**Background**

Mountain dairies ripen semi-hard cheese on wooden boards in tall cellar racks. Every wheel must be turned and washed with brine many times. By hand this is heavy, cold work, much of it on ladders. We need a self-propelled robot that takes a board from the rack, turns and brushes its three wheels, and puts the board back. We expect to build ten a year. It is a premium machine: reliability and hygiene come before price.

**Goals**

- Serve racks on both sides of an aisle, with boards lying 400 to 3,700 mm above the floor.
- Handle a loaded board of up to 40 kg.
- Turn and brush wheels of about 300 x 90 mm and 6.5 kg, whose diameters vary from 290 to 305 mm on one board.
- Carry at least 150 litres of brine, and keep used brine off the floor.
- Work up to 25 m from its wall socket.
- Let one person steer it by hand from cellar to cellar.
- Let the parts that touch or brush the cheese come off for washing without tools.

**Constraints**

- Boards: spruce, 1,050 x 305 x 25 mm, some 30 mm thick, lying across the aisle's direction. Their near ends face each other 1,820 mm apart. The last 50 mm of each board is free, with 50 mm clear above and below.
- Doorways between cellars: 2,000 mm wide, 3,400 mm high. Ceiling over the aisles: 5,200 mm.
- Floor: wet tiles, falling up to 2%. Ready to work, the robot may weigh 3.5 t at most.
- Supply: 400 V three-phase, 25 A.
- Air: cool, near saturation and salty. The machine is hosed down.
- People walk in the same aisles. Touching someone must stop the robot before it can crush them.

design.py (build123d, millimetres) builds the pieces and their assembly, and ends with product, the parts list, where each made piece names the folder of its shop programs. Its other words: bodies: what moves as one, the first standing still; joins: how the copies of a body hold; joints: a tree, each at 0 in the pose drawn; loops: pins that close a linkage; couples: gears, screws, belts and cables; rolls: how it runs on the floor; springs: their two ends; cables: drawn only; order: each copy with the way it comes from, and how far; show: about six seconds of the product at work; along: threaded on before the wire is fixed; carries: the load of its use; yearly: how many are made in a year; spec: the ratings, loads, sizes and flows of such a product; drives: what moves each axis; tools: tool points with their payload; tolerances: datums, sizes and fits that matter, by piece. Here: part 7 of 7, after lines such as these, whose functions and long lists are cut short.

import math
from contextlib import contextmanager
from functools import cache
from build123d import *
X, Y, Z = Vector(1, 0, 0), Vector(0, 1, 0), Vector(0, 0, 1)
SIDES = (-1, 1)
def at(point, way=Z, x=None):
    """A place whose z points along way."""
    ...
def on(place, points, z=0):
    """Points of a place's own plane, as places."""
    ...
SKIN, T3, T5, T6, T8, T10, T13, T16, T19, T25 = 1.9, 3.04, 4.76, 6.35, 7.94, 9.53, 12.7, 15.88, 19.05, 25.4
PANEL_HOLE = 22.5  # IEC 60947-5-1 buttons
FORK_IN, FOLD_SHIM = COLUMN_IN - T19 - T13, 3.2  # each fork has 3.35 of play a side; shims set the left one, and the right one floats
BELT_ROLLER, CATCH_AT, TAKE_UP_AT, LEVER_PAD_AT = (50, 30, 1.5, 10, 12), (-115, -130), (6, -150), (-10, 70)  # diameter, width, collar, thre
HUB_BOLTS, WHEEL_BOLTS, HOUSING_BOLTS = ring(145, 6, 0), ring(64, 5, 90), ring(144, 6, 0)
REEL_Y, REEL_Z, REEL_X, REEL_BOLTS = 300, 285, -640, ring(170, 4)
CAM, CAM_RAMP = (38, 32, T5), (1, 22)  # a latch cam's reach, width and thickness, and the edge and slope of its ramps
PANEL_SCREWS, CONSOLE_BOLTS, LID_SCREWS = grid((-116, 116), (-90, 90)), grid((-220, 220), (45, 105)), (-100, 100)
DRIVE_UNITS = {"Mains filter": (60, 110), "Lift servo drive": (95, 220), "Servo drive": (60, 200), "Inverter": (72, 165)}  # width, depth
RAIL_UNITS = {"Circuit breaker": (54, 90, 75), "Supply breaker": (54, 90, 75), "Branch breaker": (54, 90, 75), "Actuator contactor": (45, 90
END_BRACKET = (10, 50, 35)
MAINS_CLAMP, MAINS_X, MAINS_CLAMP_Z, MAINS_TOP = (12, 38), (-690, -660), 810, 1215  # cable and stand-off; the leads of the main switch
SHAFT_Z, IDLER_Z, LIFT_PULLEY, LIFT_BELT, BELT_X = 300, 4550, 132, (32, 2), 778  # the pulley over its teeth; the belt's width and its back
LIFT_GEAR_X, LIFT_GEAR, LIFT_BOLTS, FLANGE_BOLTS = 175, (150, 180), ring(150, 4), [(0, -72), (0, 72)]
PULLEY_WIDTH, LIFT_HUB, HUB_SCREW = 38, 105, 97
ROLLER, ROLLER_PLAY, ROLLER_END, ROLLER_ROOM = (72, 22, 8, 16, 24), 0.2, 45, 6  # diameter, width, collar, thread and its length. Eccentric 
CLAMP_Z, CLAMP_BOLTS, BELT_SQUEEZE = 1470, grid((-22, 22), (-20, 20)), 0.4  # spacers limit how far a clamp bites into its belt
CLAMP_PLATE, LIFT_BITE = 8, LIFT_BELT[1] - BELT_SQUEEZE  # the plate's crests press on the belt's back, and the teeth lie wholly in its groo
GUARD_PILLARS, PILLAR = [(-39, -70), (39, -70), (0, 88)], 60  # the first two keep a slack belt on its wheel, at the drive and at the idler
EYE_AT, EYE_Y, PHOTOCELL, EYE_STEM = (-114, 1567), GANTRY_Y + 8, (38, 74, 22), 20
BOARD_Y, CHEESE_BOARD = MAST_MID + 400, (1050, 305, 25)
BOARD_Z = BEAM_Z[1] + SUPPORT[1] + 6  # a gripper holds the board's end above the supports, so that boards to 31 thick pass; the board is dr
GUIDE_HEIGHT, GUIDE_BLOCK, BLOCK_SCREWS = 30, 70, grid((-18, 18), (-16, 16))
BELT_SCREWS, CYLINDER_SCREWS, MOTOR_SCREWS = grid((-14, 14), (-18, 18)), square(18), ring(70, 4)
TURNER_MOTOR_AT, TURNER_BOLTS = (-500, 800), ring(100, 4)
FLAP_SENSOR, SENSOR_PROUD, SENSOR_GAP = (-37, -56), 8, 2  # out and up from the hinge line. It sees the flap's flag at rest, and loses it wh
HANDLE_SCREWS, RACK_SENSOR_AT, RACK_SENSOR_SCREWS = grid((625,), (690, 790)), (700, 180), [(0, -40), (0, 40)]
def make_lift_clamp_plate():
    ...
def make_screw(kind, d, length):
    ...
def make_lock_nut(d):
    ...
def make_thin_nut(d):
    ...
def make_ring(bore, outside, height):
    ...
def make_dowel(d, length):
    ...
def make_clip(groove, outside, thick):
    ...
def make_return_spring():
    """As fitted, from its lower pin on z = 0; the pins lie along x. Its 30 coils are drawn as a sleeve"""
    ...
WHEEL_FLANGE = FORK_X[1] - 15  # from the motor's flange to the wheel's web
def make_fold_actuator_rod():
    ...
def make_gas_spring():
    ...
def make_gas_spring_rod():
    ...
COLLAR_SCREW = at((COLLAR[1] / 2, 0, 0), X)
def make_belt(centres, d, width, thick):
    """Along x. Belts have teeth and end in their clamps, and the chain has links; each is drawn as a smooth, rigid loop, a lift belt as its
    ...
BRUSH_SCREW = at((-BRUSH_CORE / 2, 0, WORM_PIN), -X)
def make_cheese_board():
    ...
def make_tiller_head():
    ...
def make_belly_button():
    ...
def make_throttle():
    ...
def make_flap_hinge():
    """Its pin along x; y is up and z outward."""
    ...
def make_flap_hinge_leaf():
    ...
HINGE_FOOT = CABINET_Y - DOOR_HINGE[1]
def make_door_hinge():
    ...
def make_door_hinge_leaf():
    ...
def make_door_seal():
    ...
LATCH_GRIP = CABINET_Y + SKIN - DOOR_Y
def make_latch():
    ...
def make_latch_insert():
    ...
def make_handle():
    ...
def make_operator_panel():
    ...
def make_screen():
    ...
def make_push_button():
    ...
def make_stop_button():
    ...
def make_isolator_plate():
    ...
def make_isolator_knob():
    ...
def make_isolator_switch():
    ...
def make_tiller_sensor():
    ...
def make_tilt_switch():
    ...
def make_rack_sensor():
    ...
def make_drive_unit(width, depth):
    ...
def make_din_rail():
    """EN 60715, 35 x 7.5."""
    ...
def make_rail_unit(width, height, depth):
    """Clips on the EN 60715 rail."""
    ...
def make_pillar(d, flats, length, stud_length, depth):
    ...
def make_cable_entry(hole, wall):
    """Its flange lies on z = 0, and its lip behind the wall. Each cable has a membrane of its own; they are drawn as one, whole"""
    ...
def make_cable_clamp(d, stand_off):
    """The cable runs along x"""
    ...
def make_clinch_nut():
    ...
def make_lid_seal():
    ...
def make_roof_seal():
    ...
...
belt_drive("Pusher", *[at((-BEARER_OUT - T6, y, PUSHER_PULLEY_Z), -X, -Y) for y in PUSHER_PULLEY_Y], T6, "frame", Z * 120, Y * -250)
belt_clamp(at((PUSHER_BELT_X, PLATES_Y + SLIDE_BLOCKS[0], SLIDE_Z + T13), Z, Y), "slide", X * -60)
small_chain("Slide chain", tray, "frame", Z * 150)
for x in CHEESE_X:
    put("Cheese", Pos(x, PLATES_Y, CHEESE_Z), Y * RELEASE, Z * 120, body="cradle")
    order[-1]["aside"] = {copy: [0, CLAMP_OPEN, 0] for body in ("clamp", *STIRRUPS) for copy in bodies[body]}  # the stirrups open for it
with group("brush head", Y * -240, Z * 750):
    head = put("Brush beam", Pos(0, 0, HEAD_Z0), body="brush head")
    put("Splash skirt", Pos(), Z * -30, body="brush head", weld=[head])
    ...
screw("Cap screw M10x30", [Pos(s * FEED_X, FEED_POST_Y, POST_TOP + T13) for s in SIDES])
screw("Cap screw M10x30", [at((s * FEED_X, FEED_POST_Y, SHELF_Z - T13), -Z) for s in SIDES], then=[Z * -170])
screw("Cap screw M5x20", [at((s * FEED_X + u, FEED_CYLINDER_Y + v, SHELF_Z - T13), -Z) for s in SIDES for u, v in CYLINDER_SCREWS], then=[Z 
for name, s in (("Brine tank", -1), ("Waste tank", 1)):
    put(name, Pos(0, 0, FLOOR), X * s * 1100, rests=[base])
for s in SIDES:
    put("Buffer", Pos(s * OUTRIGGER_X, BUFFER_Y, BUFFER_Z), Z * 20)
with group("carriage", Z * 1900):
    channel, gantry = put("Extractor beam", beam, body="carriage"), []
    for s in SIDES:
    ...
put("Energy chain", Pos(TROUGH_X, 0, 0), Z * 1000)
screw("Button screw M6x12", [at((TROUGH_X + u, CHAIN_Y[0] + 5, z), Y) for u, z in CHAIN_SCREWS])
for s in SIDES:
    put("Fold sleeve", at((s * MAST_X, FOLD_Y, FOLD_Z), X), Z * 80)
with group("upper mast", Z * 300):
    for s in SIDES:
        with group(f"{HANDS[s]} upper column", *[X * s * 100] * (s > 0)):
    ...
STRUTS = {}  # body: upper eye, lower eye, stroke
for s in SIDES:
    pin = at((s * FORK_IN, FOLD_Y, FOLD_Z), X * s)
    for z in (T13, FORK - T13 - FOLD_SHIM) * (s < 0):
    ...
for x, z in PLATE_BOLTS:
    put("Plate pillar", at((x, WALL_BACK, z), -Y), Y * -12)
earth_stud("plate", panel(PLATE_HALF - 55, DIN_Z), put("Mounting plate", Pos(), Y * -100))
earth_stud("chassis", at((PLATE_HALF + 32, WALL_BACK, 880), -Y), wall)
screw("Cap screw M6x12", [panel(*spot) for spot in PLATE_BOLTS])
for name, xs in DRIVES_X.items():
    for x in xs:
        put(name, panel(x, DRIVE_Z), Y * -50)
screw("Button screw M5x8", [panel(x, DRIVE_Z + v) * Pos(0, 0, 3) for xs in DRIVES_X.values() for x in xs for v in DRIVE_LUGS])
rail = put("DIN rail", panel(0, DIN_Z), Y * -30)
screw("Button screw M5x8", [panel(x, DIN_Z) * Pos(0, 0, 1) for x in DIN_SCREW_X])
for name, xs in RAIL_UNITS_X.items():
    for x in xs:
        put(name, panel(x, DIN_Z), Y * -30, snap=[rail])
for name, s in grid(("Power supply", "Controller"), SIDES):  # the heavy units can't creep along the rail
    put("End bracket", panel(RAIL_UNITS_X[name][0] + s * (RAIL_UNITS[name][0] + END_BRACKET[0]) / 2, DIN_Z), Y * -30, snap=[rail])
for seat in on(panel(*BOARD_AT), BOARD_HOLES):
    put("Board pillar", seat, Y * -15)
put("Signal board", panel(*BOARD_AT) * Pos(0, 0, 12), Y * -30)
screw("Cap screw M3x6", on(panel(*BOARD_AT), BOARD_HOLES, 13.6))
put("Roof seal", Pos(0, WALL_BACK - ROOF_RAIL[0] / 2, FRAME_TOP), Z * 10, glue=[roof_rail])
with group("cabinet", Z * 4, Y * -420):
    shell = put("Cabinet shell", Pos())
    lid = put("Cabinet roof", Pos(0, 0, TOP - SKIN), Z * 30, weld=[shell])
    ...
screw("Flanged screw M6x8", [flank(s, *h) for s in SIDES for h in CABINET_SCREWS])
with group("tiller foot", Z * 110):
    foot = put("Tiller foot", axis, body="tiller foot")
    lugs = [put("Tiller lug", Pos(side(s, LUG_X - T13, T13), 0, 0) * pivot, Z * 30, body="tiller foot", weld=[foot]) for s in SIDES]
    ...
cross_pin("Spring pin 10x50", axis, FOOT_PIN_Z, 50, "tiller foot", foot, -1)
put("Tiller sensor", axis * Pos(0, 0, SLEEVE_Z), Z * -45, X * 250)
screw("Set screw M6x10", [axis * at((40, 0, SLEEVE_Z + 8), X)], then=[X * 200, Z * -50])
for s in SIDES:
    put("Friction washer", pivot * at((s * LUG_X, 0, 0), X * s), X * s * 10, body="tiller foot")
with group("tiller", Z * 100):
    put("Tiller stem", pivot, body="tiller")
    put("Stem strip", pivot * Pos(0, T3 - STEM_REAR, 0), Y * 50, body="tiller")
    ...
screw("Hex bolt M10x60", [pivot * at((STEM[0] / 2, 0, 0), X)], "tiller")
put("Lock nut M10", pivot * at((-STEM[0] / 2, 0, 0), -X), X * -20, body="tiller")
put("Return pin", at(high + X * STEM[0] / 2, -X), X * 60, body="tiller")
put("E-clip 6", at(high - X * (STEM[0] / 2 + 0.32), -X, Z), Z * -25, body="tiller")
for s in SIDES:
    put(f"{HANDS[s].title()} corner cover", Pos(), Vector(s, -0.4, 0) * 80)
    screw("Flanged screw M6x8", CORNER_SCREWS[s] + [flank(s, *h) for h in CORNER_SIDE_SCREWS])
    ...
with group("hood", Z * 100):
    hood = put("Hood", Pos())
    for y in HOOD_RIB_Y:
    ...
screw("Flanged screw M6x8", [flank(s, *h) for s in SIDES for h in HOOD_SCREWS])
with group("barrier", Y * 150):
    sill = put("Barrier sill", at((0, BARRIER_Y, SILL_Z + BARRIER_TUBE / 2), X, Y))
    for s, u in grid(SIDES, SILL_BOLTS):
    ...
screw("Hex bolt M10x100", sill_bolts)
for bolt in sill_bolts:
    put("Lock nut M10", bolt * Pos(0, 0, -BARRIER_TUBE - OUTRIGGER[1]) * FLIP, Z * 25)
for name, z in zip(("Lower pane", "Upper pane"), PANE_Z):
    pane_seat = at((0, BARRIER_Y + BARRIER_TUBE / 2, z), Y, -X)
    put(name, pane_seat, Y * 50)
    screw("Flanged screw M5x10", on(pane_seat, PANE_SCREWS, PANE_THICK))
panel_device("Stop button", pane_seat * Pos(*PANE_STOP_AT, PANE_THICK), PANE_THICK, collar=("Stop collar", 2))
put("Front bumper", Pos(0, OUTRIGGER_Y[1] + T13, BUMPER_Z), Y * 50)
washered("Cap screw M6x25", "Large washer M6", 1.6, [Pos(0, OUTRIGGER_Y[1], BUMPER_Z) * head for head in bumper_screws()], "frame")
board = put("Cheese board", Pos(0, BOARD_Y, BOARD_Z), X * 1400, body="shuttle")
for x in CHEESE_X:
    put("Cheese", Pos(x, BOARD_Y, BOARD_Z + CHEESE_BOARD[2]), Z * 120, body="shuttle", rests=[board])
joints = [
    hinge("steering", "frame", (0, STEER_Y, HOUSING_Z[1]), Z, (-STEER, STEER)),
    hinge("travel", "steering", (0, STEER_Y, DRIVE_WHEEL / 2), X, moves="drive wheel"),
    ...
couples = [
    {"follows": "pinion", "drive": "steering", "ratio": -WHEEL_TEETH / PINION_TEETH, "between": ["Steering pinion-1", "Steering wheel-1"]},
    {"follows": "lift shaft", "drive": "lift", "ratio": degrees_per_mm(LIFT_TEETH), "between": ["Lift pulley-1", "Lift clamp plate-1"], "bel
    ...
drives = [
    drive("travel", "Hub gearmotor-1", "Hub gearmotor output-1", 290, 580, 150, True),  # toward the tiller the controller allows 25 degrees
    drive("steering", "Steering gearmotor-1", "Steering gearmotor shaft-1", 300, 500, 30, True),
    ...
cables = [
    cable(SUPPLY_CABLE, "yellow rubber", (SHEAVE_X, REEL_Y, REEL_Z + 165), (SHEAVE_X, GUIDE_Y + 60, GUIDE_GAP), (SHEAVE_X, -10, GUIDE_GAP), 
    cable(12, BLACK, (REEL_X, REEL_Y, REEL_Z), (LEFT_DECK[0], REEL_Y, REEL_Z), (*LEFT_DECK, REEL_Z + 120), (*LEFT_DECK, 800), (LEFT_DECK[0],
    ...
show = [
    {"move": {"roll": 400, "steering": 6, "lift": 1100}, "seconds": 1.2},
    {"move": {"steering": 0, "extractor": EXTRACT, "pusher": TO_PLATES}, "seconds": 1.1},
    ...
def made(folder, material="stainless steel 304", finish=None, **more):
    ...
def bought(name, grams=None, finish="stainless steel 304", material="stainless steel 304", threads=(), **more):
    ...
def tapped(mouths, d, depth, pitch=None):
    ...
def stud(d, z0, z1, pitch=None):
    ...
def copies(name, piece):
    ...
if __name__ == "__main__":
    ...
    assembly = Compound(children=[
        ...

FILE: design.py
        *copies("Fold actuator rod", make_fold_actuator_rod()),  # Fold actuator rod
        *copies("E-clip 9", make_clip(9, 18.5, 1.1)),  # E-clip 9
        *copies("Gas spring", make_gas_spring()),  # Gas spring
        *copies("Gas spring rod", make_gas_spring_rod()),  # Gas spring rod
        *copies("E-clip 6", make_clip(6, 12, 0.7)),  # E-clip 6
        *copies("Fold shim", make_ring(20.1, 28, FOLD_SHIM)),  # Fold shim
        *copies("Lift belt", make_belt(IDLER_Z - SHAFT_Z, LIFT_PULLEY, *LIFT_BELT)),  # Lift belt
        *copies("Lock nut M10", make_lock_nut(10)),  # Lock nut M10
        *copies("Thin nut M16", make_thin_nut(16)),  # Thin nut M16
        *copies("Spacer ring 6x1.6", make_ring(6.4, 11, LIFT_BITE)),  # Spacer ring 6x1.6
        *copies("Lift clamp plate", make_lift_clamp_plate()),  # Lift clamp plate
        *copies("Guard pillar", make_pillar(6, 10, PILLAR, 8, 12)),  # Guard pillar
        *copies("Plate pillar", make_pillar(6, 10, 25, 8, 12)),  # Plate pillar
        *copies("Mains filter", make_drive_unit(*DRIVE_UNITS["Mains filter"])),  # Mains filter
        *copies("Lift servo drive", make_drive_unit(*DRIVE_UNITS["Lift servo drive"])),  # Lift servo drive
        *copies("Servo drive", make_drive_unit(*DRIVE_UNITS["Servo drive"])),  # Servo drive
        *copies("Inverter", make_drive_unit(*DRIVE_UNITS["Inverter"])),  # Inverter
        *copies("DIN rail", make_din_rail()),  # DIN rail
        *copies("Circuit breaker", make_rail_unit(*RAIL_UNITS["Circuit breaker"])),  # Circuit breaker
        *copies("Supply breaker", make_rail_unit(*RAIL_UNITS["Supply breaker"])),  # Supply breaker
        *copies("Contactor", make_rail_unit(*RAIL_UNITS["Contactor"])),  # Contactor
        *copies("Branch breaker", make_rail_unit(*RAIL_UNITS["Branch breaker"])),  # Branch breaker
        *copies("Actuator contactor", make_rail_unit(*RAIL_UNITS["Actuator contactor"])),  # Actuator contactor
        *copies("Power supply", make_rail_unit(*RAIL_UNITS["Power supply"])),  # Power supply
        *copies("Safety relay", make_rail_unit(*RAIL_UNITS["Safety relay"])),  # Safety relay
        *copies("Fuse block", make_rail_unit(*RAIL_UNITS["Fuse block"])),  # Fuse block
        *copies("Controller", make_rail_unit(*RAIL_UNITS["Controller"])),  # Controller
        *copies("Actuator driver", make_rail_unit(*RAIL_UNITS["Actuator driver"])),  # Actuator driver
        *copies("Terminal strip", make_rail_unit(*RAIL_UNITS["Terminal strip"])),  # Terminal strip
        *copies("Cabinet heater", make_rail_unit(*RAIL_UNITS["Cabinet heater"])),  # Cabinet heater
        *copies("End bracket", make_rail_unit(*END_BRACKET)),  # End bracket
        *copies("Board pillar", make_pillar(3, 5.5, 12, 5, 8)),  # Board pillar
        *copies("Roof seal", make_roof_seal()),  # Roof seal
        *copies("Cable clamp 12", make_cable_clamp(*MAINS_CLAMP)),  # Cable clamp 12
        *copies("Cable entry 12", make_cable_entry(12, SKIN)),  # Cable entry 12
        *copies("Cable entry 20", make_cable_entry(20, T6)),  # Cable entry 20
        *copies("Door hinge", make_door_hinge()),  # Door hinge
        *copies("Door hinge leaf", make_door_hinge_leaf()),  # Door hinge leaf
        *copies("Door seal", make_door_seal()),  # Door seal
        *copies("Latch", make_latch()),  # Latch
        *copies("Latch insert", make_latch_insert()),  # Latch insert
        *copies("Panel nut", make_ring(22, 29, 6)),  # Panel nut
        *copies("Isolator plate", make_isolator_plate()),  # Isolator plate
        *copies("Isolator knob", make_isolator_knob()),  # Isolator knob
        *copies("Isolator switch", make_isolator_switch()),  # Isolator switch
        *copies("Lock nut M6", make_lock_nut(6)),  # Lock nut M6
        *copies("Lock nut M8", make_lock_nut(8)),  # Lock nut M8
        *copies("Operator panel", make_operator_panel()),  # Operator panel
        *copies("Panel screen", make_screen()),  # Panel screen
        *copies("Green button", make_push_button()),  # Green button
        *copies("Red button", make_push_button()),  # Red button
        *copies("Amber button", make_push_button()),  # Amber button
        *copies("Stop collar", make_ring(PANEL_HOLE, 60, 2)),  # Stop collar
        *copies("Stop button", make_stop_button()),  # Stop button
        *copies("Clinch nut M4", make_clinch_nut()),  # Clinch nut M4
        *copies("Lid seal", make_lid_seal()),  # Lid seal
        *copies("Spring pin 10x50", make_ring(6, 10, 50)),  # Spring pin 10x50
        *copies("Tiller sensor", make_tiller_sensor()),  # Tiller sensor
        *copies("Friction washer", make_ring(10.5, 20, 2)),  # Friction washer
        *copies("Return spring", make_return_spring()),  # Return spring
        *copies("Dowel 8x36", make_dowel(8, 36)),  # Dowel 8x36
        *copies("Tilt switch", make_tilt_switch()),  # Tilt switch
        *copies("Tiller head", make_tiller_head()),  # Tiller head
        *copies("Belly button", make_belly_button()),  # Belly button
        *copies("Throttle", make_throttle()),  # Throttle
        *copies("Flap hinge", make_flap_hinge()),  # Flap hinge
        *copies("Flap hinge leaf", make_flap_hinge_leaf()),  # Flap hinge leaf
        *copies("Rack sensor", make_rack_sensor()),  # Rack sensor
        *copies("Handle", make_handle()),  # Handle
        *copies("Front bumper", make_front_bumper()),  # Front bumper
        *copies("Cheese board", make_cheese_board()),  # Cheese board
        *copies("Button screw M4x8", make_screw("Button screw", 4, 8)),  # Button screw M4x8
        *copies("Button screw M5x8", make_screw("Button screw", 5, 8)),  # Button screw M5x8
        *copies("Button screw M5x12", make_screw("Button screw", 5, 12)),  # Button screw M5x12
        *copies("Button screw M6x12", make_screw("Button screw", 6, 12)),  # Button screw M6x12
        *copies("Button screw M8x12", make_screw("Button screw", 8, 12)),  # Button screw M8x12
        *copies("Button screw M8x25", make_screw("Button screw", 8, 25)),  # Button screw M8x25
        *copies("Button screw M8x35", make_screw("Button screw", 8, 35)),  # Button screw M8x35
        *copies("Cap screw M3x6", make_screw("Cap screw", 3, 6)),  # Cap screw M3x6
        *copies("Cap screw M3x16", make_screw("Cap screw", 3, 16)),  # Cap screw M3x16
        *copies("Cap screw M5x16", make_screw("Cap screw", 5, 16)),  # Cap screw M5x16
        *copies("Cap screw M5x20", make_screw("Cap screw", 5, 20)),  # Cap screw M5x20
        *copies("Cap screw M6x12", make_screw("Cap screw", 6, 12)),  # Cap screw M6x12
        *copies("Cap screw M6x16", make_screw("Cap screw", 6, 16)),  # Cap screw M6x16
        *copies("Cap screw M6x20", make_screw("Cap screw", 6, 20)),  # Cap screw M6x20
        *copies("Cap screw M6x25", make_screw("Cap screw", 6, 25)),  # Cap screw M6x25
        *copies("Cap screw M6x40", make_screw("Cap screw", 6, 40)),  # Cap screw M6x40
        *copies("Cap screw M6x45", make_screw("Cap screw", 6, 45)),  # Cap screw M6x45
        *copies("Cap screw M6x70", make_screw("Cap screw", 6, 70)),  # Cap screw M6x70
        *copies("Cap screw M6x100", make_screw("Cap screw", 6, 100)),  # Cap screw M6x100
        *copies("Cap screw M6x110", make_screw("Cap screw", 6, 110)),  # Cap screw M6x110
        *copies("Cap screw M8x16", make_screw("Cap screw", 8, 16)),  # Cap screw M8x16
        *copies("Cap screw M8x20", make_screw("Cap screw", 8, 20)),  # Cap screw M8x20
        *copies("Cap screw M8x25", make_screw("Cap screw", 8, 25)),  # Cap screw M8x25
        *copies("Cap screw M8x45", make_screw("Cap screw", 8, 45)),  # Cap screw M8x45
        *copies("Cap screw M10x25", make_screw("Cap screw", 10, 25)),  # Cap screw M10x25
        *copies("Cap screw M10x30", make_screw("Cap screw", 10, 30)),  # Cap screw M10x30
        *copies("Cap screw M12x35", make_screw("Cap screw", 12, 35)),  # Cap screw M12x35
        *copies("Countersunk screw M5x25", make_screw("Countersunk screw", 5, 25)),  # Countersunk screw M5x25
        *copies("Flanged screw M5x10", make_screw("Flanged screw", 5, 10)),  # Flanged screw M5x10
        *copies("Flanged screw M6x8", make_screw("Flanged screw", 6, 8)),  # Flanged screw M6x8
        *copies("Flanged screw M6x10", make_screw("Flanged screw", 6, 10)),  # Flanged screw M6x10
        *copies("Hex bolt M6x30", make_screw("Hex bolt", 6, 30)),  # Hex bolt M6x30
        *copies("Hex bolt M10x20", make_screw("Hex bolt", 10, 20)),  # Hex bolt M10x20
        *copies("Hex bolt M10x25", make_screw("Hex bolt", 10, 25)),  # Hex bolt M10x25
        *copies("Hex bolt M10x30", make_screw("Hex bolt", 10, 30)),  # Hex bolt M10x30
        *copies("Hex bolt M10x60", make_screw("Hex bolt", 10, 60)),  # Hex bolt M10x60
        *copies("Hex bolt M10x100", make_screw("Hex bolt", 10, 100)),  # Hex bolt M10x100
        *copies("Hex bolt M10x120", make_screw("Hex bolt", 10, 120)),  # Hex bolt M10x120
        *copies("Hex bolt M12x25", make_screw("Hex bolt", 12, 25)),  # Hex bolt M12x25
        *copies("Hex bolt M16x35", make_screw("Hex bolt", 16, 35)),  # Hex bolt M16x35
        *copies("Set screw M6x8", make_screw("Set screw", 6, 8)),  # Set screw M6x8
        *copies("Set screw M6x10", make_screw("Set screw", 6, 10)),  # Set screw M6x10
        *copies("Set screw M10x16", make_screw("Set screw", 10, 16)),  # Set screw M10x16
        *copies("Thumb screw M6x40", make_screw("Thumb screw", 6, 40)),  # Thumb screw M6x40
    ])

HUB_MOTOR = "geared hub motor 400 V 1.1 kW, 56:1, with spring brake, encoder and double lip seals"
STEERING_MOTOR = "worm geared motor 400 V 0.37 kW, 68:1, with brake and absolute encoder"
LIFT_MOTOR = "servo gearmotor 400 V 3 kW, bevel 25:1, hollow shaft 40, with spring brake and multiturn encoder"
EXTRACTOR_MOTOR = "servo gearmotor 400 V 0.75 kW, planetary 10:1, with absolute encoder"
PUSHER_MOTOR = "servo gearmotor 400 V 0.4 kW, planetary 10:1, with absolute encoder"
TURNER_MOTOR = "geared motor 400 V 0.75 kW, 90:1, with brake and absolute multiturn encoder"
PLATE_MOTOR = "sealed worm geared motor 400 V 0.25 kW, 24:1, with thermistor"
BRUSH_MOTOR = "sealed worm geared motor 400 V 0.37 kW, 5:1, with thermistor"
GRIPPER_MOTOR = "worm screw jack with a motor 24 V 50 W, 600 N, stroke 35, keyed against turning, self-locking"
CLAMP_MOTOR = "electric cylinder 24 V with its motor in line, 400 N, stroke 50, self-locking"
FEED_MOTOR = "electric cylinder with a parallel motor 24 V 200 W, 1000 N, stroke 220, with brake and encoder"
FOLD_MOTOR = "spindle actuator 24 V, 8 kN, self-locking, with limit switches"
REEL = "spring cable reel with five slip rings and 28 m of cable 5G4 in its cord grip"
TILLER_HEAD = "tiller head 24 V with belly button and thumb throttles"
OPERATOR_PANEL = "operator panel 24 V, 6 inch, with keypad"
WORK_LAMP = "damp-proof LED batten 24 V 18 W, 610 long"
TRACK_ROLLER = "track roller 72 x 22, polyamide tyre on sealed stainless ball bearings, eccentric stud M16"
GUIDE_ROLLER = "guide roller 50 x 30, polyamide on sealed stainless ball bearings, stud M10"

product = {
    "name": "Cheese-care robot with folding mast",
    "yearly": 10,
    "pieces": {
        "Base plate": made("base_plate"),
        "Mast sole": made("mast_sole"),
        "Floor bar": made("floor_bar"),
        "Cross member": made("cross_member"),
        "Front member": made("front_member"),
        "Side member": made("side_member"),
        "Member cap": made("member_cap"),
        "Bulkhead": made("bulkhead"),
        "Waist rail": made("waist_rail"),
        "Roof rail": made("roof_rail"),
        "Shelf post": made("shelf_post"),
        "Arch side": made("arch_side"),
        "Arch front": made("arch_front"),
        "Arch roof": made("arch_roof"),
        "Rear frame": made("rear_frame"),
        "Guide bracket": made("guide_bracket"),
        "Reel plate": made("reel_plate"),
        "Steering shelf": made("steering_shelf"),
        "Lift drive plate": made("lift_drive_plate"),
        "Wheel cheek": made("wheel_cheek"),
        "Outrigger": made("outrigger"),
        "Buffer pad": made("buffer_pad"),
        "Crush sleeve": made("crush_sleeve"),
        "Bearer post": made("bearer_post"),
        "Bearer": made("bearer"),
        "Side frame": made("side_frame"),
        "Deck ledger": made("deck_ledger"),
        "Feed shelf": made("feed_shelf"),
        "Post bracket": made("post_bracket"),
        "Bumper rail": made("bumper_rail"),
        "Plate beam": made("plate_beam"),
        "Chain tray": made("chain_tray"),
        "Pusher motor plate": made("pusher_motor_plate"),
        "Pusher idler plate": made("pusher_idler_plate"),
        "Top tie": made("top_tie"),
        "Tie stub": made("tie_stub"),
        "Tie plate": made("tie_plate"),
        "Wheel axle": made("wheel_axle"),
        "Axle keeper": made("axle_keeper"),
        "King pin housing": made("king_pin_housing"),
        "Steering wheel": made("steering_wheel"),
        "Fork top": made("fork_top"),
        "Fork leg": made("fork_leg"),
        "Fork nose": made("fork_nose"),
        "King pin": made("king_pin"),
        "Wheel guard": made("wheel_guard"),
        "Steering pinion": made("steering_pinion", "phosphor bronze"),
        "Guide rod": made("guide_rod"),
        "Guide sheave": made("guide_sheave", "acetal (POM)", "white plastic"),
        "Guide spool": made("guide_spool", "acetal (POM)", "white plastic"),
        "Deck": made("deck"),
        "Tiller sleeve": made("tiller_sleeve"),
        "Lower left tube": made("lower_left_tube", "stainless steel 316"),
        "Lower right tube": made("lower_right_tube", "stainless steel 316"),
        "Lower rail": made("lower_rail", "stainless steel 316"),
        "Mast foot": made("mast_foot"),
        "Bearing pad": made("bearing_pad"),
        "Crossbar pad": made("crossbar_pad"),
        "Lower cheek": made("lower_cheek"),
        "Fold bush": made("fold_bush", "phosphor bronze"),
        "Belt catch": made("belt_catch"),
        "Lever pad": made("lever_pad"),
        "Take-up lever": made("take_up_lever"),
        "Chain trough": made("chain_trough"),
        "Chain bracket": made("chain_bracket"),
        "Trough strap": made("trough_strap"),
        "Actuator plate": made("actuator_plate"),
        "Actuator lug": made("actuator_lug"),
        "Lamp crossbar": made("lamp_crossbar"),
        "Crossbar end": made("crossbar_end"),
        "Gas spring lug": made("gas_spring_lug"),
        "Basin": made("basin", "stainless steel 316"),
        "Basin side": made("basin_side", "stainless steel 316"),
        "Drain collar": made("drain_collar", "stainless steel 316"),
        "Standpipe": made("standpipe", "stainless steel 316"),
        "Plate spindle": made("plate_spindle", "stainless steel 316"),
        "Plate hub": made("plate_hub", "stainless steel 316"),
        "Plate disc": made("plate_disc", "stainless steel 316"),
        "Plate rib": made("plate_rib", "stainless steel 316"),
        "Left lift shaft": made("left_lift_shaft"),
        "Right lift shaft": made("right_lift_shaft"),
        "Apron": made("apron"),
        "Slide plate": made("slide_plate"),
        "Turner motor plate": made("turner_motor_plate"),
        "Slide arm": made("slide_arm"),
        "Fixed stirrup bar": made("fixed_stirrup_bar", "stainless steel 316"),
        "Cradle end": made("cradle_end", "stainless steel 316"),
        "Cradle stub": made("cradle_stub", "stainless steel 316"),
        "Driven stub": made("driven_stub", "stainless steel 316"),
        "Moving stirrup bar": made("moving_stirrup_bar", "stainless steel 316"),
        "Bar shoe": made("bar_shoe", "stainless steel 316"),
        "Stirrup": made("stirrup", "stainless steel 316"),
        "Stirrup pad": made("stirrup_pad", "acetal (POM)", "white plastic"),
        "Brush beam": made("brush_beam", "stainless steel 316"),
        "Splash skirt": made("splash_skirt", "stainless steel 316"),
        "Feed bush": made("feed_bush", "acetal (POM)", "white plastic"),
        "Feed post": made("feed_post"),
        "Extractor beam": made("extractor_beam"),
        "Carriage arm": made("carriage_arm"),
        "Carriage plate": made("carriage_plate"),
        "Roller plate": made("roller_plate"),
        "Gantry post": made("gantry_post"),
        "Chain arm": made("chain_arm"),
        "Gantry bar": made("gantry_bar"),
        "Photocell bracket": made("photocell_bracket"),
        "Photocell holder": made("photocell_holder"),
        "Gantry brace": made("gantry_brace"),
        "Post fender": made("post_fender", "acetal (POM)", "white plastic"),
        "Board sensor bracket": made("board_sensor_bracket"),
        "Shuttle": made("shuttle"),
        "Gripper jaw": made("gripper_jaw"),
        "Board support": made("board_support", "HDPE", "white plastic"),
        "Fold sleeve": made("fold_sleeve"),
        "Upper left tube": made("upper_left_tube"),
        "Upper right tube": made("upper_right_tube"),
        "Upper rail": made("upper_rail"),
        "Column cap": made("column_cap"),
        "Cheek spacer": made("cheek_spacer"),
        "Upper cheek": made("upper_cheek"),
        "Fold flag": made("fold_flag"),
        "Crossbar": made("crossbar"),
        "Chain flag": made("chain_flag"),
        "Idler axle": made("idler_axle"),
        "Idler spacer": made("idler_spacer"),
        "Lift idler": made("lift_idler"),
        "Fold pin": made("fold_pin"),
        "Actuator pin": made("actuator_pin"),
        "Gas spring pin": made("gas_spring_pin", "phosphor bronze"),
        "Tension block": made("tension_block"),
        "Lift clamp block": made("lift_clamp_block"),
        "Pulley guard": made("pulley_guard"),
        "Mounting plate": made("mounting_plate"),
        "Signal board": made("signal_board", "FR4", "green plastic"),
        "Cabinet shell": made("cabinet_shell"),
        "Cabinet roof": made("cabinet_roof"),
        "Door rim": made("door_rim"),
        "Left door": made("left_door"),
        "Right door": made("right_door"),
        "Latch cam": made("latch_cam"),
        "Console plinth": made("console_plinth"),
        "Plinth gasket": made("plinth_gasket", "rubber EPDM", "black rubber"),
        "Console case": made("console_case"),
        "Console lid": made("console_lid"),
        "Tiller foot": made("tiller_foot"),
        "Tiller lug": made("tiller_lug"),
        "Tiller stem": made("tiller_stem"),
        "Stem strip": made("stem_strip"),
        "Return pin": made("return_pin"),
        "Left corner cover": made("left_corner_cover"),
        "Left rear cover": made("left_rear_cover"),
        "Rear flap": made("rear_flap", finish="yellow paint"),
        "Corner flap": made("corner_flap", finish="yellow paint"),
        "Flap flag": made("flap_flag"),
        "Bumper sensor bracket": made("bumper_sensor_bracket"),
        "Window edging": made("window_edging", "rubber EPDM", "black rubber"),
        "Lower side cover": made("lower_side_cover"),
        "Upper side cover": made("upper_side_cover"),
        "Right corner cover": made("right_corner_cover"),
        "Right rear cover": made("right_rear_cover"),
        "Hood": made("hood"),
        "Hood rib": made("hood_rib"),
        "Shield holder": made("shield_holder"),
        "Mast shield": made("mast_shield", "acetal (POM)", "white plastic"),
        "Barrier sill": made("barrier_sill"),
        "Barrier post": made("barrier_post"),
        "Barrier rail": made("barrier_rail"),
        "Barrier top": made("barrier_top"),
        "Lower pane": made("lower_pane", "PC", "clear"),
        "Upper pane": made("upper_pane", "PC", "clear"),
        "Cable clamp 6": bought("cable clamp 6 on a weld-on foot", 8),
        "Dowel 12x30": bought("ISO2338 12x30"),
        "Cable entry 44": bought("multi-membrane cable grommet for a 44 hole, for walls of 5 to 7", None, "black rubber", "rubber EPDM"),
        "Cable entry 40": bought("membrane cable grommet for a 40 hole", None, "black rubber", "rubber EPDM"),
        "Load wheel": bought("polyurethane wheel 250 x 80 on a cast hub, 1800 kg", 11000, "#b5651d plastic", "cast iron"),
        "Bearing 6205 inner ring": bought("BEARING 6205"),
        "Bearing 6205 outer ring": bought("BEARING 6205"),
        "Wheel spacer": bought("support washer DIN 988 25 x 35 x 2.5"),
        "Steering gearmotor": bought(STEERING_MOTOR, 12000, threads=tapped(on(Pos(), TURNER_BOLTS), 8, 16)),
        "Steering gearmotor shaft": bought(STEERING_MOTOR, 240),
        "Bearing 6012 inner ring": bought("ball bearing 6012-2RS, 60 x 95 x 18", 150),
        "Bearing 6012 outer ring": bought("ball bearing 6012-2RS, 60 x 95 x 18", 270),
        "Earth stud": bought("earth stud M6 with ring lug, lock washer and nut", 9),
        "Earthing brush": bought("earthing brush: sprung silver-graphite tip in a screw-in holder M8", 18, "brass", "brass C360", stud(8, 0, -T13)),
        "Earthing spring": bought("earthing contact spring 10 x 0.5", None, "phosphor bronze", "phosphor bronze", flexible=True),
        "Key 14x9x45": bought("parallel key DIN 6885 A 14 x 9 x 45"),
        "Hub gearmotor": bought(HUB_MOTOR, 13000),
        "Hub gearmotor output": bought(HUB_MOTOR, 2100, threads=tapped(on(Pos(0, 0, WHEEL_FLANGE), WHEEL_BOLTS), 10, 18)),
        "Drive wheel": bought("polyurethane drive wheel 230 x 75, 1200 kg", 8000, "#b5651d plastic", "cast iron"),
        "Bumper sensor": bought("inductive safety sensor M12, 24 V, made while it sees metal within 4, with lock nut", 45, threads=stud(12, 0, T6 + SENSOR_PROUD, 1)),
        "Reel housing": bought(REEL, 16000, threads=tapped(on(FLIP, REEL_BOLTS), 10, 18)),
        "Reel drum": bought(REEL, 12000),
        "Cable coil": bought(REEL, 9000, "yellow rubber", "rubber"),
        "Guide collar": bought("set collar DIN 705 A 16", threads=tapped([COLLAR_SCREW], 6, 6)),
        "Brine pump": bought("diaphragm pump 24 V 60 W with strainer", 2600, "grey plastic", "PP"),
        "Tiller bush": bought("flanged polymer bush 40 x 44 x 20", 9, "grey plastic", "acetal (POM)"),
        "Cable entry 50": bought("multi-membrane cable grommet for a 50 hole, long neck for walls of 10 to 13", None, "black rubber", "rubber EPDM"),
        "Cabinet seal": bought("self-adhesive rubber strip 9 x 3", 75, "grey rubber", "rubber EPDM"),
        "Deck sealant": bought("bead of neutral silicone sealant", 60, "grey rubber", "silicone"),
        "Beacon base": bought("flashing beacon 24 V 5 W", 220, "#8c1c24 plastic", "PC", stud(10, 0, -10, 1)),
        "Beacon lens": bought("flashing beacon 24 V 5 W", 110, "#f58a14 plastic", "PC"),
        "Horn": bought("signal horn 24 V 4 W", 330, "#a8284a plastic", "ABS", stud(10, 0, -10, 1)),
        "Lamp body": bought(WORK_LAMP, 550, "light grey plastic", "PC"),
        "Lamp diffuser": bought(WORK_LAMP, 250, "white plastic", "PC"),
        "Junction box": bought("junction box IP66 with terminals", 350, "#4a4a58 plastic", "PC"),
        "Sensor distributor": bought("sensor distributor, four M12 sockets", 130, "#12886c plastic", "PBT-GF30"),
        "Fold switch": bought("flat inductive switch 24 V, range 4", 15, "black plastic", "PBT-GF30"),
        "Brine tank": bought("polyethylene tank 200 l with screw lid, filling coupling, quick coupling on its suction pipe, level switch and drain cock", 13000, "white plastic", "HDPE"),
        "Waste tank": bought("polyethylene tank 100 l with screw lid, rinsing coupling, level switch and drain cock", 8000, "white plastic", "HDPE"),
        "Lip seal": bought("shaft seal 30 x 42 x 7, FKM with a PTFE lip", 10, "black rubber", "rubber FKM"),
        "Plate gearmotor": bought(PLATE_MOTOR, 8000, threads=tapped(on(Pos(), MOTOR_SCREWS), 6, 16)),
        "Plate gearmotor shaft": bought(PLATE_MOTOR, 190),
        "Spring pin 6x28": bought("spring pin ISO 8752 6 x 28"),
        "Bonded seal M6": bought("bonded seal washer 6.7 x 11 x 1, stainless with an FKM lip"),
        "Spring pin 6x36": bought("spring pin ISO 8752 6 x 36"),
        "Lift gearmotor": bought(LIFT_MOTOR, 38000, threads=tapped(on(Pos(0, 0, LIFT_GEAR[0] / 2), LIFT_BOLTS), 10, 20)),
        "Lift gearmotor hub": bought(LIFT_MOTOR, 3500, threads=tapped([at((0, 30, s * HUB_SCREW), Y) for s in SIDES], 6, 6.7)),
        "Lift bearing": bought("oval flange bearing unit, bore 40", 1200),
        "Lift bearing insert": bought("oval flange bearing unit, bore 40", 440, threads=tapped([at((26, 0, 44), X)], 6, 6)),
        "Key 12x8x60": bought("parallel key DIN 6885 A 12 x 8 x 60"),
        "Key 10x8x40": bought("parallel key DIN 6885 A 10 x 8 x 40"),
        "Lift pulley": bought("toothed pulley AT10, 42 teeth, keyed bore 35", 3800),
        "Large washer M10": bought("large washer ISO 7093 10"),
        "Large washer M12": bought("extra large washer ISO 7094 12"),
        "Pusher rail": bought("hardened stainless profile rail for ball blocks, size 20", 2300),
        "Guide block": bought("stainless linear guide block, size 20, recirculating balls, sealed, 13 kN", 330, threads=tapped(on(Pos(0, 0, GUIDE_HEIGHT), BLOCK_SCREWS), 5, 11)),
        "End stop": bought("rubber buffer 20 x 22, M6 stud", 11, "black rubber", "rubber", stud(6, 0, -10)),
        "Turner gearmotor": bought(TURNER_MOTOR, 19000, threads=tapped(on(Pos(), TURNER_BOLTS), 8, 18)),
        "Turner gearmotor shaft": bought(TURNER_MOTOR, 170),
        "Sprocket": bought("sprocket 08B, 15 teeth, bore 20", 190),
        "Turner bearing": bought("sealed stainless oval flange bearing unit KFL004, bore 20", 170),
        "Turner bearing insert": bought("sealed stainless oval flange bearing unit KFL004, bore 20", 70),
        "Dowel 12x20": bought("ISO2338 12x20"),
        "Stirrup bush": bought("plain polymer bush 10 x 12 x 30", None, "grey plastic", "acetal (POM)"),
        "Stirrup sleeve": bought("stainless spacer sleeve 6.4 x 10 x 50"),
        "Stirrup spring": bought("stainless compression spring 2 x 20, free length 57, 3.4 N/mm, ends ground", 12),
        "Large washer M6": bought("large washer ISO 7093 6"),
        "Clamp cylinder": bought(CLAMP_MOTOR, 1100, threads=tapped([FLIP], 8, 18)),
        "Clamp cylinder rod": bought(CLAMP_MOTOR, 220, threads=tapped([Pos()], 8, 18)),
        "Turner chain": bought("stainless roller chain 08B", 820),
        "Pusher servo": bought(PUSHER_MOTOR, 4700, threads=tapped(on(Pos(), MOTOR_SCREWS), 6, 16)),
        "Pusher servo shaft": bought(PUSHER_MOTOR, 130),
        "Belt pulley": bought("toothed pulley T10, 20 teeth, keyed bore 16", 700, threads=tapped([at((0, 17, 11), Y)], 6, 9)),
        "Idler stud": bought("belt idler 62 on a tapped axle, with ball bearings", 140, threads=tapped([FLIP], 10, 18)),
        "Idler wheel": bought("belt idler 62 on a tapped axle, with ball bearings", 600),
        "Track roller stud": bought(TRACK_ROLLER, 140, threads=stud(ROLLER[3], -T13, -ROLLER[4])),
        "Track roller wheel": bought(TRACK_ROLLER, 230, "black plastic", "PA6"),
        "Belt roller stud": bought(GUIDE_ROLLER, 35, threads=stud(BELT_ROLLER[3], 0, -BELT_ROLLER[4])),
        "Belt roller wheel": bought(GUIDE_ROLLER, 100, "black plastic", "PA6"),
        "Pusher belt": bought("toothed belt 25 T10 with steel cords", 230, "black rubber", "rubber"),
        "Spacer ring 5x1.6": bought("spacer ring 5.3 x 10 x 1.6"),
        "Belt clamp": bought("toothed clamp plate for belt 25 T10, five teeth", 120),
        "Cheese": bought("cheese wheel 300 x 90", 6500, "#e6b43c plastic", "cheese", prop=True),
        "Brush gearmotor": bought(BRUSH_MOTOR, 8000, threads=tapped(on(Pos(), MOTOR_SCREWS), 6, 16)),
        "Brush gearmotor shaft": bought(BRUSH_MOTOR, 190),
        "Disc brush": bought("nylon disc brush 200", 600, "white plastic", "PA6", tapped([BRUSH_SCREW], 6, 10)),
        "Disc bristles": bought("nylon disc brush 200", 200, "#1f6fd0 plastic", "nylon bristles"),
        "Side brush": bought("nylon roller brush 80", 250, "white plastic", "PA6", tapped([BRUSH_SCREW], 6, 10)),
        "Side bristles": bought("nylon roller brush 80", 150, "#1f6fd0 plastic", "nylon bristles"),
        "Nozzle": bought("flat-jet nozzle M10 x 1", 18, threads=stud(10, 0, -16, 1)),
        "Washer M6": bought("ISO7089 M6"),
        "Feed cylinder": bought(FEED_MOTOR, 4800, threads=tapped(on(FLIP, CYLINDER_SCREWS), 5, 12)),
        "Feed cylinder rod": bought(FEED_MOTOR, 650, threads=tapped([Pos()], 8, 18)),
        "Buffer": bought("rubber buffer 40 x 40, M8 stud", 70, "black rubber", "rubber", stud(8, 0, -10)),
        "Photocell": bought("photocell 24 V, block 38 x 74 x 22 with an M12 stem", 80, "#22b8a8 plastic", "PBT-GF30", stud(12, 0, -EYE_STEM, 1)),
        "Board sensor": bought("laser distance sensor 24 V, range 30 to 600, M12 stem", 70, "black plastic", "PBT-GF30", stud(12, 0, -20, 1)),
        "Extractor rail": bought("hardened stainless profile rail for ball blocks, size 20", 3700),
        "Gripper cylinder": bought(GRIPPER_MOTOR, 1100, threads=tapped(on(FLIP, CYLINDER_SCREWS), 5, 12)),
        "Gripper cylinder rod": bought(GRIPPER_MOTOR, 140, threads=tapped([Pos()], 8, 18)),
        "Extractor servo": bought(EXTRACTOR_MOTOR, 5800, threads=tapped(on(Pos(), MOTOR_SCREWS), 6, 16)),
        "Extractor servo shaft": bought(EXTRACTOR_MOTOR, 130),
        "Extractor belt": bought("toothed belt 25 T10 with steel cords", 370, "black rubber", "rubber"),
        "Energy chain": bought("energy chain 70 x 40, pitch 62, bend radius 100", 2300, "black plastic", "PA6-GF30"),
        "Slide chain": bought("energy chain 30 x 22, bend radius 38, 0.65 m", 200, "black plastic", "PA6-GF30"),
        "Shuttle chain": bought("energy chain 30 x 22, bend radius 38, 0.9 m", 280, "black plastic", "PA6-GF30"),
        "Chain end": bought("stainless end bracket for an energy chain"),
        "Fold actuator": bought(FOLD_MOTOR, 5500, "#a01c2c paint", "aluminium 6061-T6"),
        "Fold actuator rod": bought(FOLD_MOTOR, 1700, "chrome", "steel C45"),
        "E-clip 9": bought("DIN6799 9"),
        "Gas spring": bought("gas spring 14/32, stroke 300, 900 N", 1100),
        "Gas spring rod": bought("gas spring 14/32, stroke 300, 900 N", 450, "chrome"),
        "E-clip 6": bought("DIN6799 6"),
        "Fold shim": bought("pack of shim rings DIN 988 20 x 28, 3.2 thick"),
        "Lift belt": bought("toothed belt 32 AT10 with steel cords", 1900, "black rubber", "rubber"),
        "Lock nut M10": bought("ISO7040 M10"),
        "Thin nut M16": bought("ISO4035 M16"),
        "Spacer ring 6x1.6": bought("spacer ring 6.4 x 11 x 1.6"),
        "Lift clamp plate": bought("toothed clamp plate for belt 32 AT10, six teeth", 170, threads=tapped(on(FLIP, CLAMP_BOLTS), 6, CLAMP_PLATE)),
        "Guard pillar": bought("hexagon pillar M6 x 60", 40, threads=stud(6, 0, -8) + tapped([Pos(0, 0, PILLAR)], 6, 12)),
        "Plate pillar": bought("hexagon pillar M6 x 25", 17, threads=stud(6, 0, -8) + tapped([Pos(0, 0, 25)], 6, 12)),
        "Mains filter": bought("three-phase mains filter 400 V 25 A", 1700, "aluminium 6061-T6", "aluminium 6061-T6"),
        "Lift servo drive": bought("servo drive 400 V 3 kW, 7 A, 21 A peak, with braking resistor and safe torque off", 4500, "dark grey plastic", "PC-ABS V0"),
        "Servo drive": bought("servo drive 400 V 0.75 kW, 2 A, 6 A peak, safe torque off", 2400, "dark grey plastic", "PC-ABS V0"),
        "Inverter": bought("frequency inverter 400 V 1.5 kW, 4 A, with safe torque off, thermistor input, field bus, heat sink, fan and brake output", 1900, "dark grey paint", "aluminium A380"),
        "DIN rail": bought("mounting rail EN 60715, 35 x 7.5, with slots 5.2 x 18", 520, "zinc steel", "galvanised steel DX51D"),
        "Circuit breaker": bought("three-phase circuit breaker 400 V 25 A", 350, "light grey plastic", "PA6 V0"),
        "Supply breaker": bought("three-phase circuit breaker 400 V 6 A", 350, "light grey plastic", "PA6 V0"),
        "Contactor": bought("safety contactor 400 V 25 A, coil 24 V", 580, "dark grey plastic", "PA6 V0"),
        "Branch breaker": bought("three-phase circuit breaker 400 V 16 A", 350, "light grey plastic", "PA6 V0"),
        "Actuator contactor": bought("safety contactor for 24 V DC 40 A, coil 24 V, with mirror contact", 480, "dark grey plastic", "PA6 V0"),
        "Power supply": bought("power supply 400 V to 24 V 40 A", 1900, "aluminium 6061-T6", "PC V0"),
        "Safety relay": bought("modular safety relay 24 V, eight inputs of two channels, four safe outputs", 320, "yellow plastic", "PC V0"),
        "Fuse block": bought("fuse terminal block 24 V, six fuses of 2 to 25 A", 400, "dark grey plastic", "PC V0"),
        "Controller": bought("programmable controller 24 V with input and output modules", 1800, "dark grey plastic", "PC V0"),
        "Actuator driver": bought("motor driver 24 V, four bridges of 10 A, with encoder inputs and field bus", 450, "dark grey plastic", "PC V0"),
        "Terminal strip": bought("terminal strip, 24 ways with earth terminals", 300, "light grey plastic", "PA6 V0"),
        "Cabinet heater": bought("cabinet heater 24 V 30 W with thermostat and thermal fuse", 300, "aluminium 6061-T6", "PA6 V0"),
        "End bracket": bought("snap-on end bracket for rail EN 60715", 15, "light grey plastic", "PA6 V0"),
        "Board pillar": bought("hexagon pillar M3 x 12", 2.5, threads=stud(3, 0, -5) + tapped([Pos(0, 0, 12)], 3, 8)),
        "Roof seal": bought("self-adhesive foam strip 12 x 4.5", 15, "black rubber", "foam"),
        "Cable clamp 12": bought("cable clamp 12 on a weld-on foot", 30),
        "Cable entry 12": bought("membrane cable grommet for a 12 hole", None, "black rubber", "rubber EPDM"),
        "Cable entry 20": bought("membrane cable grommet for a 20 hole, for walls of 5 to 7", None, "black rubber", "rubber EPDM"),
        "Door hinge": bought("concealed cabinet hinge", 70, threads=tapped([at((-20, HINGE_FOOT, v), Y) for v in (-12, 12)], 5, 10)),
        "Door hinge leaf": bought("concealed cabinet hinge", 8),
        "Door seal": bought("foam door seal 15 x 12", 65, "black rubber", "foam"),
        "Latch": bought("quarter-turn latch, 8 square", 45, threads=stud(22, 0, 2 - LATCH_GRIP, 1)),
        "Latch insert": bought("quarter-turn latch, 8 square", 22, threads=tapped([Pos(0, 0, -LATCH_GRIP - CAM[2]) * FLIP], 5, 13)),
        "Panel nut": bought("ring nut M22 x 1", 3, "black plastic", "PA6", tapped([Pos(0, 0, 6)], 22, 6, 1)),
        "Isolator plate": bought("front plate for a main switch", 55, "yellow plastic", "PC"),
        "Isolator knob": bought("lockable knob for a main switch", 110, "#b8141c plastic", "PC", stud(22, 0, -24, 1)),
        "Isolator switch": bought("main switch 400 V 25 A, three poles", 300, "grey plastic", "PA6-GF30 V0", tapped([FLIP], 22, 20, 1)),
        "Lock nut M6": bought("ISO7040 M6"),
        "Lock nut M8": bought("ISO7040 M8"),
        "Operator panel": bought(OPERATOR_PANEL, 2000, "#a89c9c plastic", "PC-ABS", tapped(on(FLIP, PANEL_SCREWS), 4, 7.5)),
        "Panel screen": bought(OPERATOR_PANEL, 45, "#dcecfa plastic", "glass"),
        "Green button": bought("lit push button 22, 24 V, green", 35, "#30b878 plastic", "PC", stud(22, 0, -20, 1)),
        "Red button": bought("lit push button 22, 24 V, red", 35, "#d04030 plastic", "PC", stud(22, 0, -20, 1)),
        "Amber button": bought("lit push button 22, 24 V, amber", 35, "#d88a30 plastic", "PC", stud(22, 0, -20, 1)),
        "Stop collar": bought("emergency stop collar 60", 6, "yellow plastic", "PC"),
        "Stop button": bought("emergency stop button 22, two opening contacts", 60, "#d8202a plastic", "PC", stud(22, 0, -20, 1)),
        "Clinch nut M4": bought("CLINCH M4"),
        "Lid seal": bought("self-adhesive foam strip 8 x 6", 15, "black rubber", "foam"),
        "Spring pin 10x50": bought("spring pin ISO 8752 10 x 50"),
        "Tiller sensor": bought("contactless angle sensor 24 V, two channels", 260, "black plastic", "PBT-GF30", tapped([at((39, 0, 8), X)], 6, 9)),
        "Friction washer": bought("NYLON M10", None, "white plastic", "PA6"),
        "Return spring": bought("stainless extension spring 4 x 26, free length 187, initial tension 80 N, 7 N/mm", 220),
        "Dowel 8x36": bought("ISO2338 8x36"),
        "Tilt switch": bought("safety tilt switch 24 V, two channels, made from 10 to 65 degrees", 40, "black plastic", "PBT-GF30"),
        "Tiller head": bought(TILLER_HEAD, 1500, "black plastic", "PA6-GF30"),
        "Belly button": bought(TILLER_HEAD, 150, "#d8202a plastic", "PA6"),
        "Throttle": bought(TILLER_HEAD, 15, "#6fb5b0 plastic", "PA6"),
        "Flap hinge": bought("weld-on spring hinge 48, self-centring", 22),
        "Flap hinge leaf": bought("weld-on spring hinge 48, self-centring", 18),
        "Rack sensor": bought("laser distance sensor 24 V", 400, "black plastic", "PBT-GF30", tapped(on(FLIP, RACK_SENSOR_SCREWS), 6, 14)),
        "Handle": bought("bow handle, holes 100", 350, threads=tapped([at((0, s * 50, 0), -Z) for s in SIDES], 6, 14)),
        "Front bumper": bought("safety bumper 24 V, two channels, 1660 x 250", 8000, "black rubber", "aluminium 6061-T6", tapped(bumper_screws(), 6, 12)),
        "Cheese board": bought("spruce ripening board 1050 x 305", 3800, "spruce", "spruce", prop=True),
        "Button screw M4x8": bought("ISO7380 M4x8"),
        "Button screw M5x8": bought("ISO7380 M5x8"),
        "Button screw M5x12": bought("ISO7380 M5x12"),
        "Button screw M6x12": bought("ISO7380 M6x12"),
        "Button screw M8x12": bought("ISO7380 M8x12"),
        "Button screw M8x25": bought("ISO7380 M8x25"),
        "Button screw M8x35": bought("ISO7380 M8x35"),
        "Cap screw M3x6": bought("ISO4762 M3x6"),
        "Cap screw M3x16": bought("ISO4762 M3x16"),
        "Cap screw M5x16": bought("ISO4762 M5x16"),
        "Cap screw M5x20": bought("ISO4762 M5x20"),
        "Cap screw M6x12": bought("ISO4762 M6x12"),
        "Cap screw M6x16": bought("ISO4762 M6x16"),
        "Cap screw M6x20": bought("ISO4762 M6x20"),
        "Cap screw M6x25": bought("ISO4762 M6x25"),
        "Cap screw M6x40": bought("ISO4762 M6x40"),
        "Cap screw M6x45": bought("ISO4762 M6x45"),
        "Cap screw M6x70": bought("ISO4762 M6x70"),
        "Cap screw M6x100": bought("ISO4762 M6x100"),
        "Cap screw M6x110": bought("ISO4762 M6x110"),
        "Cap screw M8x16": bought("ISO4762 M8x16"),
        "Cap screw M8x20": bought("ISO4762 M8x20"),
        "Cap screw M8x25": bought("ISO4762 M8x25"),
        "Cap screw M8x45": bought("ISO4762 M8x45"),
        "Cap screw M10x25": bought("ISO4762 M10x25"),
        "Cap screw M10x30": bought("ISO4762 M10x30"),
        "Cap screw M12x35": bought("ISO4762 M12x35"),
        "Countersunk screw M5x25": bought("ISO10642 M5x25"),
        "Flanged screw M5x10": bought("flanged button screw M5 x 10, stainless", threads=stud(5, 0, -10)),
        "Flanged screw M6x8": bought("flanged button screw M6 x 8, stainless", threads=stud(6, 0, -8)),
        "Flanged screw M6x10": bought("flanged button screw M6 x 10, stainless", threads=stud(6, 0, -10)),
        "Hex bolt M6x30": bought("ISO4017 M6x30"),
        "Hex bolt M10x20": bought("ISO4017 M10x20"),
        "Hex bolt M10x25": bought("ISO4017 M10x25"),
        "Hex bolt M10x30": bought("ISO4017 M10x30"),
        "Hex bolt M10x60": bought("ISO4017 M10x60"),
        "Hex bolt M10x100": bought("ISO4017 M10x100"),
        "Hex bolt M10x120": bought("ISO4017 M10x120"),
        "Hex bolt M12x25": bought("ISO4017 M12x25"),
        "Hex bolt M16x35": bought("ISO4017 M16x35"),
        "Set screw M6x8": bought("ISO4026 M6x8"),
        "Set screw M6x10": bought("ISO4026 M6x10"),
        "Set screw M10x16": bought("ISO4026 M10x16"),
        "Thumb screw M6x40": bought("knurled thumb screw M6 x 40, stainless", threads=stud(6, 0, -40)),
    },

    "bodies": bodies,
    "joins": joins,
    "joints": joints,
    "loops": [{"between": [body + " rod", "frame"], "at": list(low), "axis": list(X)} for body, (top, low, stroke) in STRUTS.items()],
    "couples": couples,
    "springs": springs,
    "rolls": {"along": list(Y), "wheels": [["travel", "Drive wheel-1"], ["left wheel", "Load wheel-1"], ["right wheel", "Load wheel-2"]]},
    "drives": drives,
    "tools": [{"on": "Shuttle-1", "at": [0, BOARD_Y, BOARD_Z], "payload_kg": 40}],
    "cables": cables,
    "order": order,
    "show": show,
    "carries": [{"on": ["Board support-1", "Board support-2"], "newtons": 400}],
    "tolerances": {"together": [["Mast foot", "Mast sole"]]},  # each foot's two dowel holes are reamed with its sole's, as a matched pair
    "spec": {"grams": 2_760_000, "volts": 400, "hot": {"Cabinet heater-1": 70}},
}
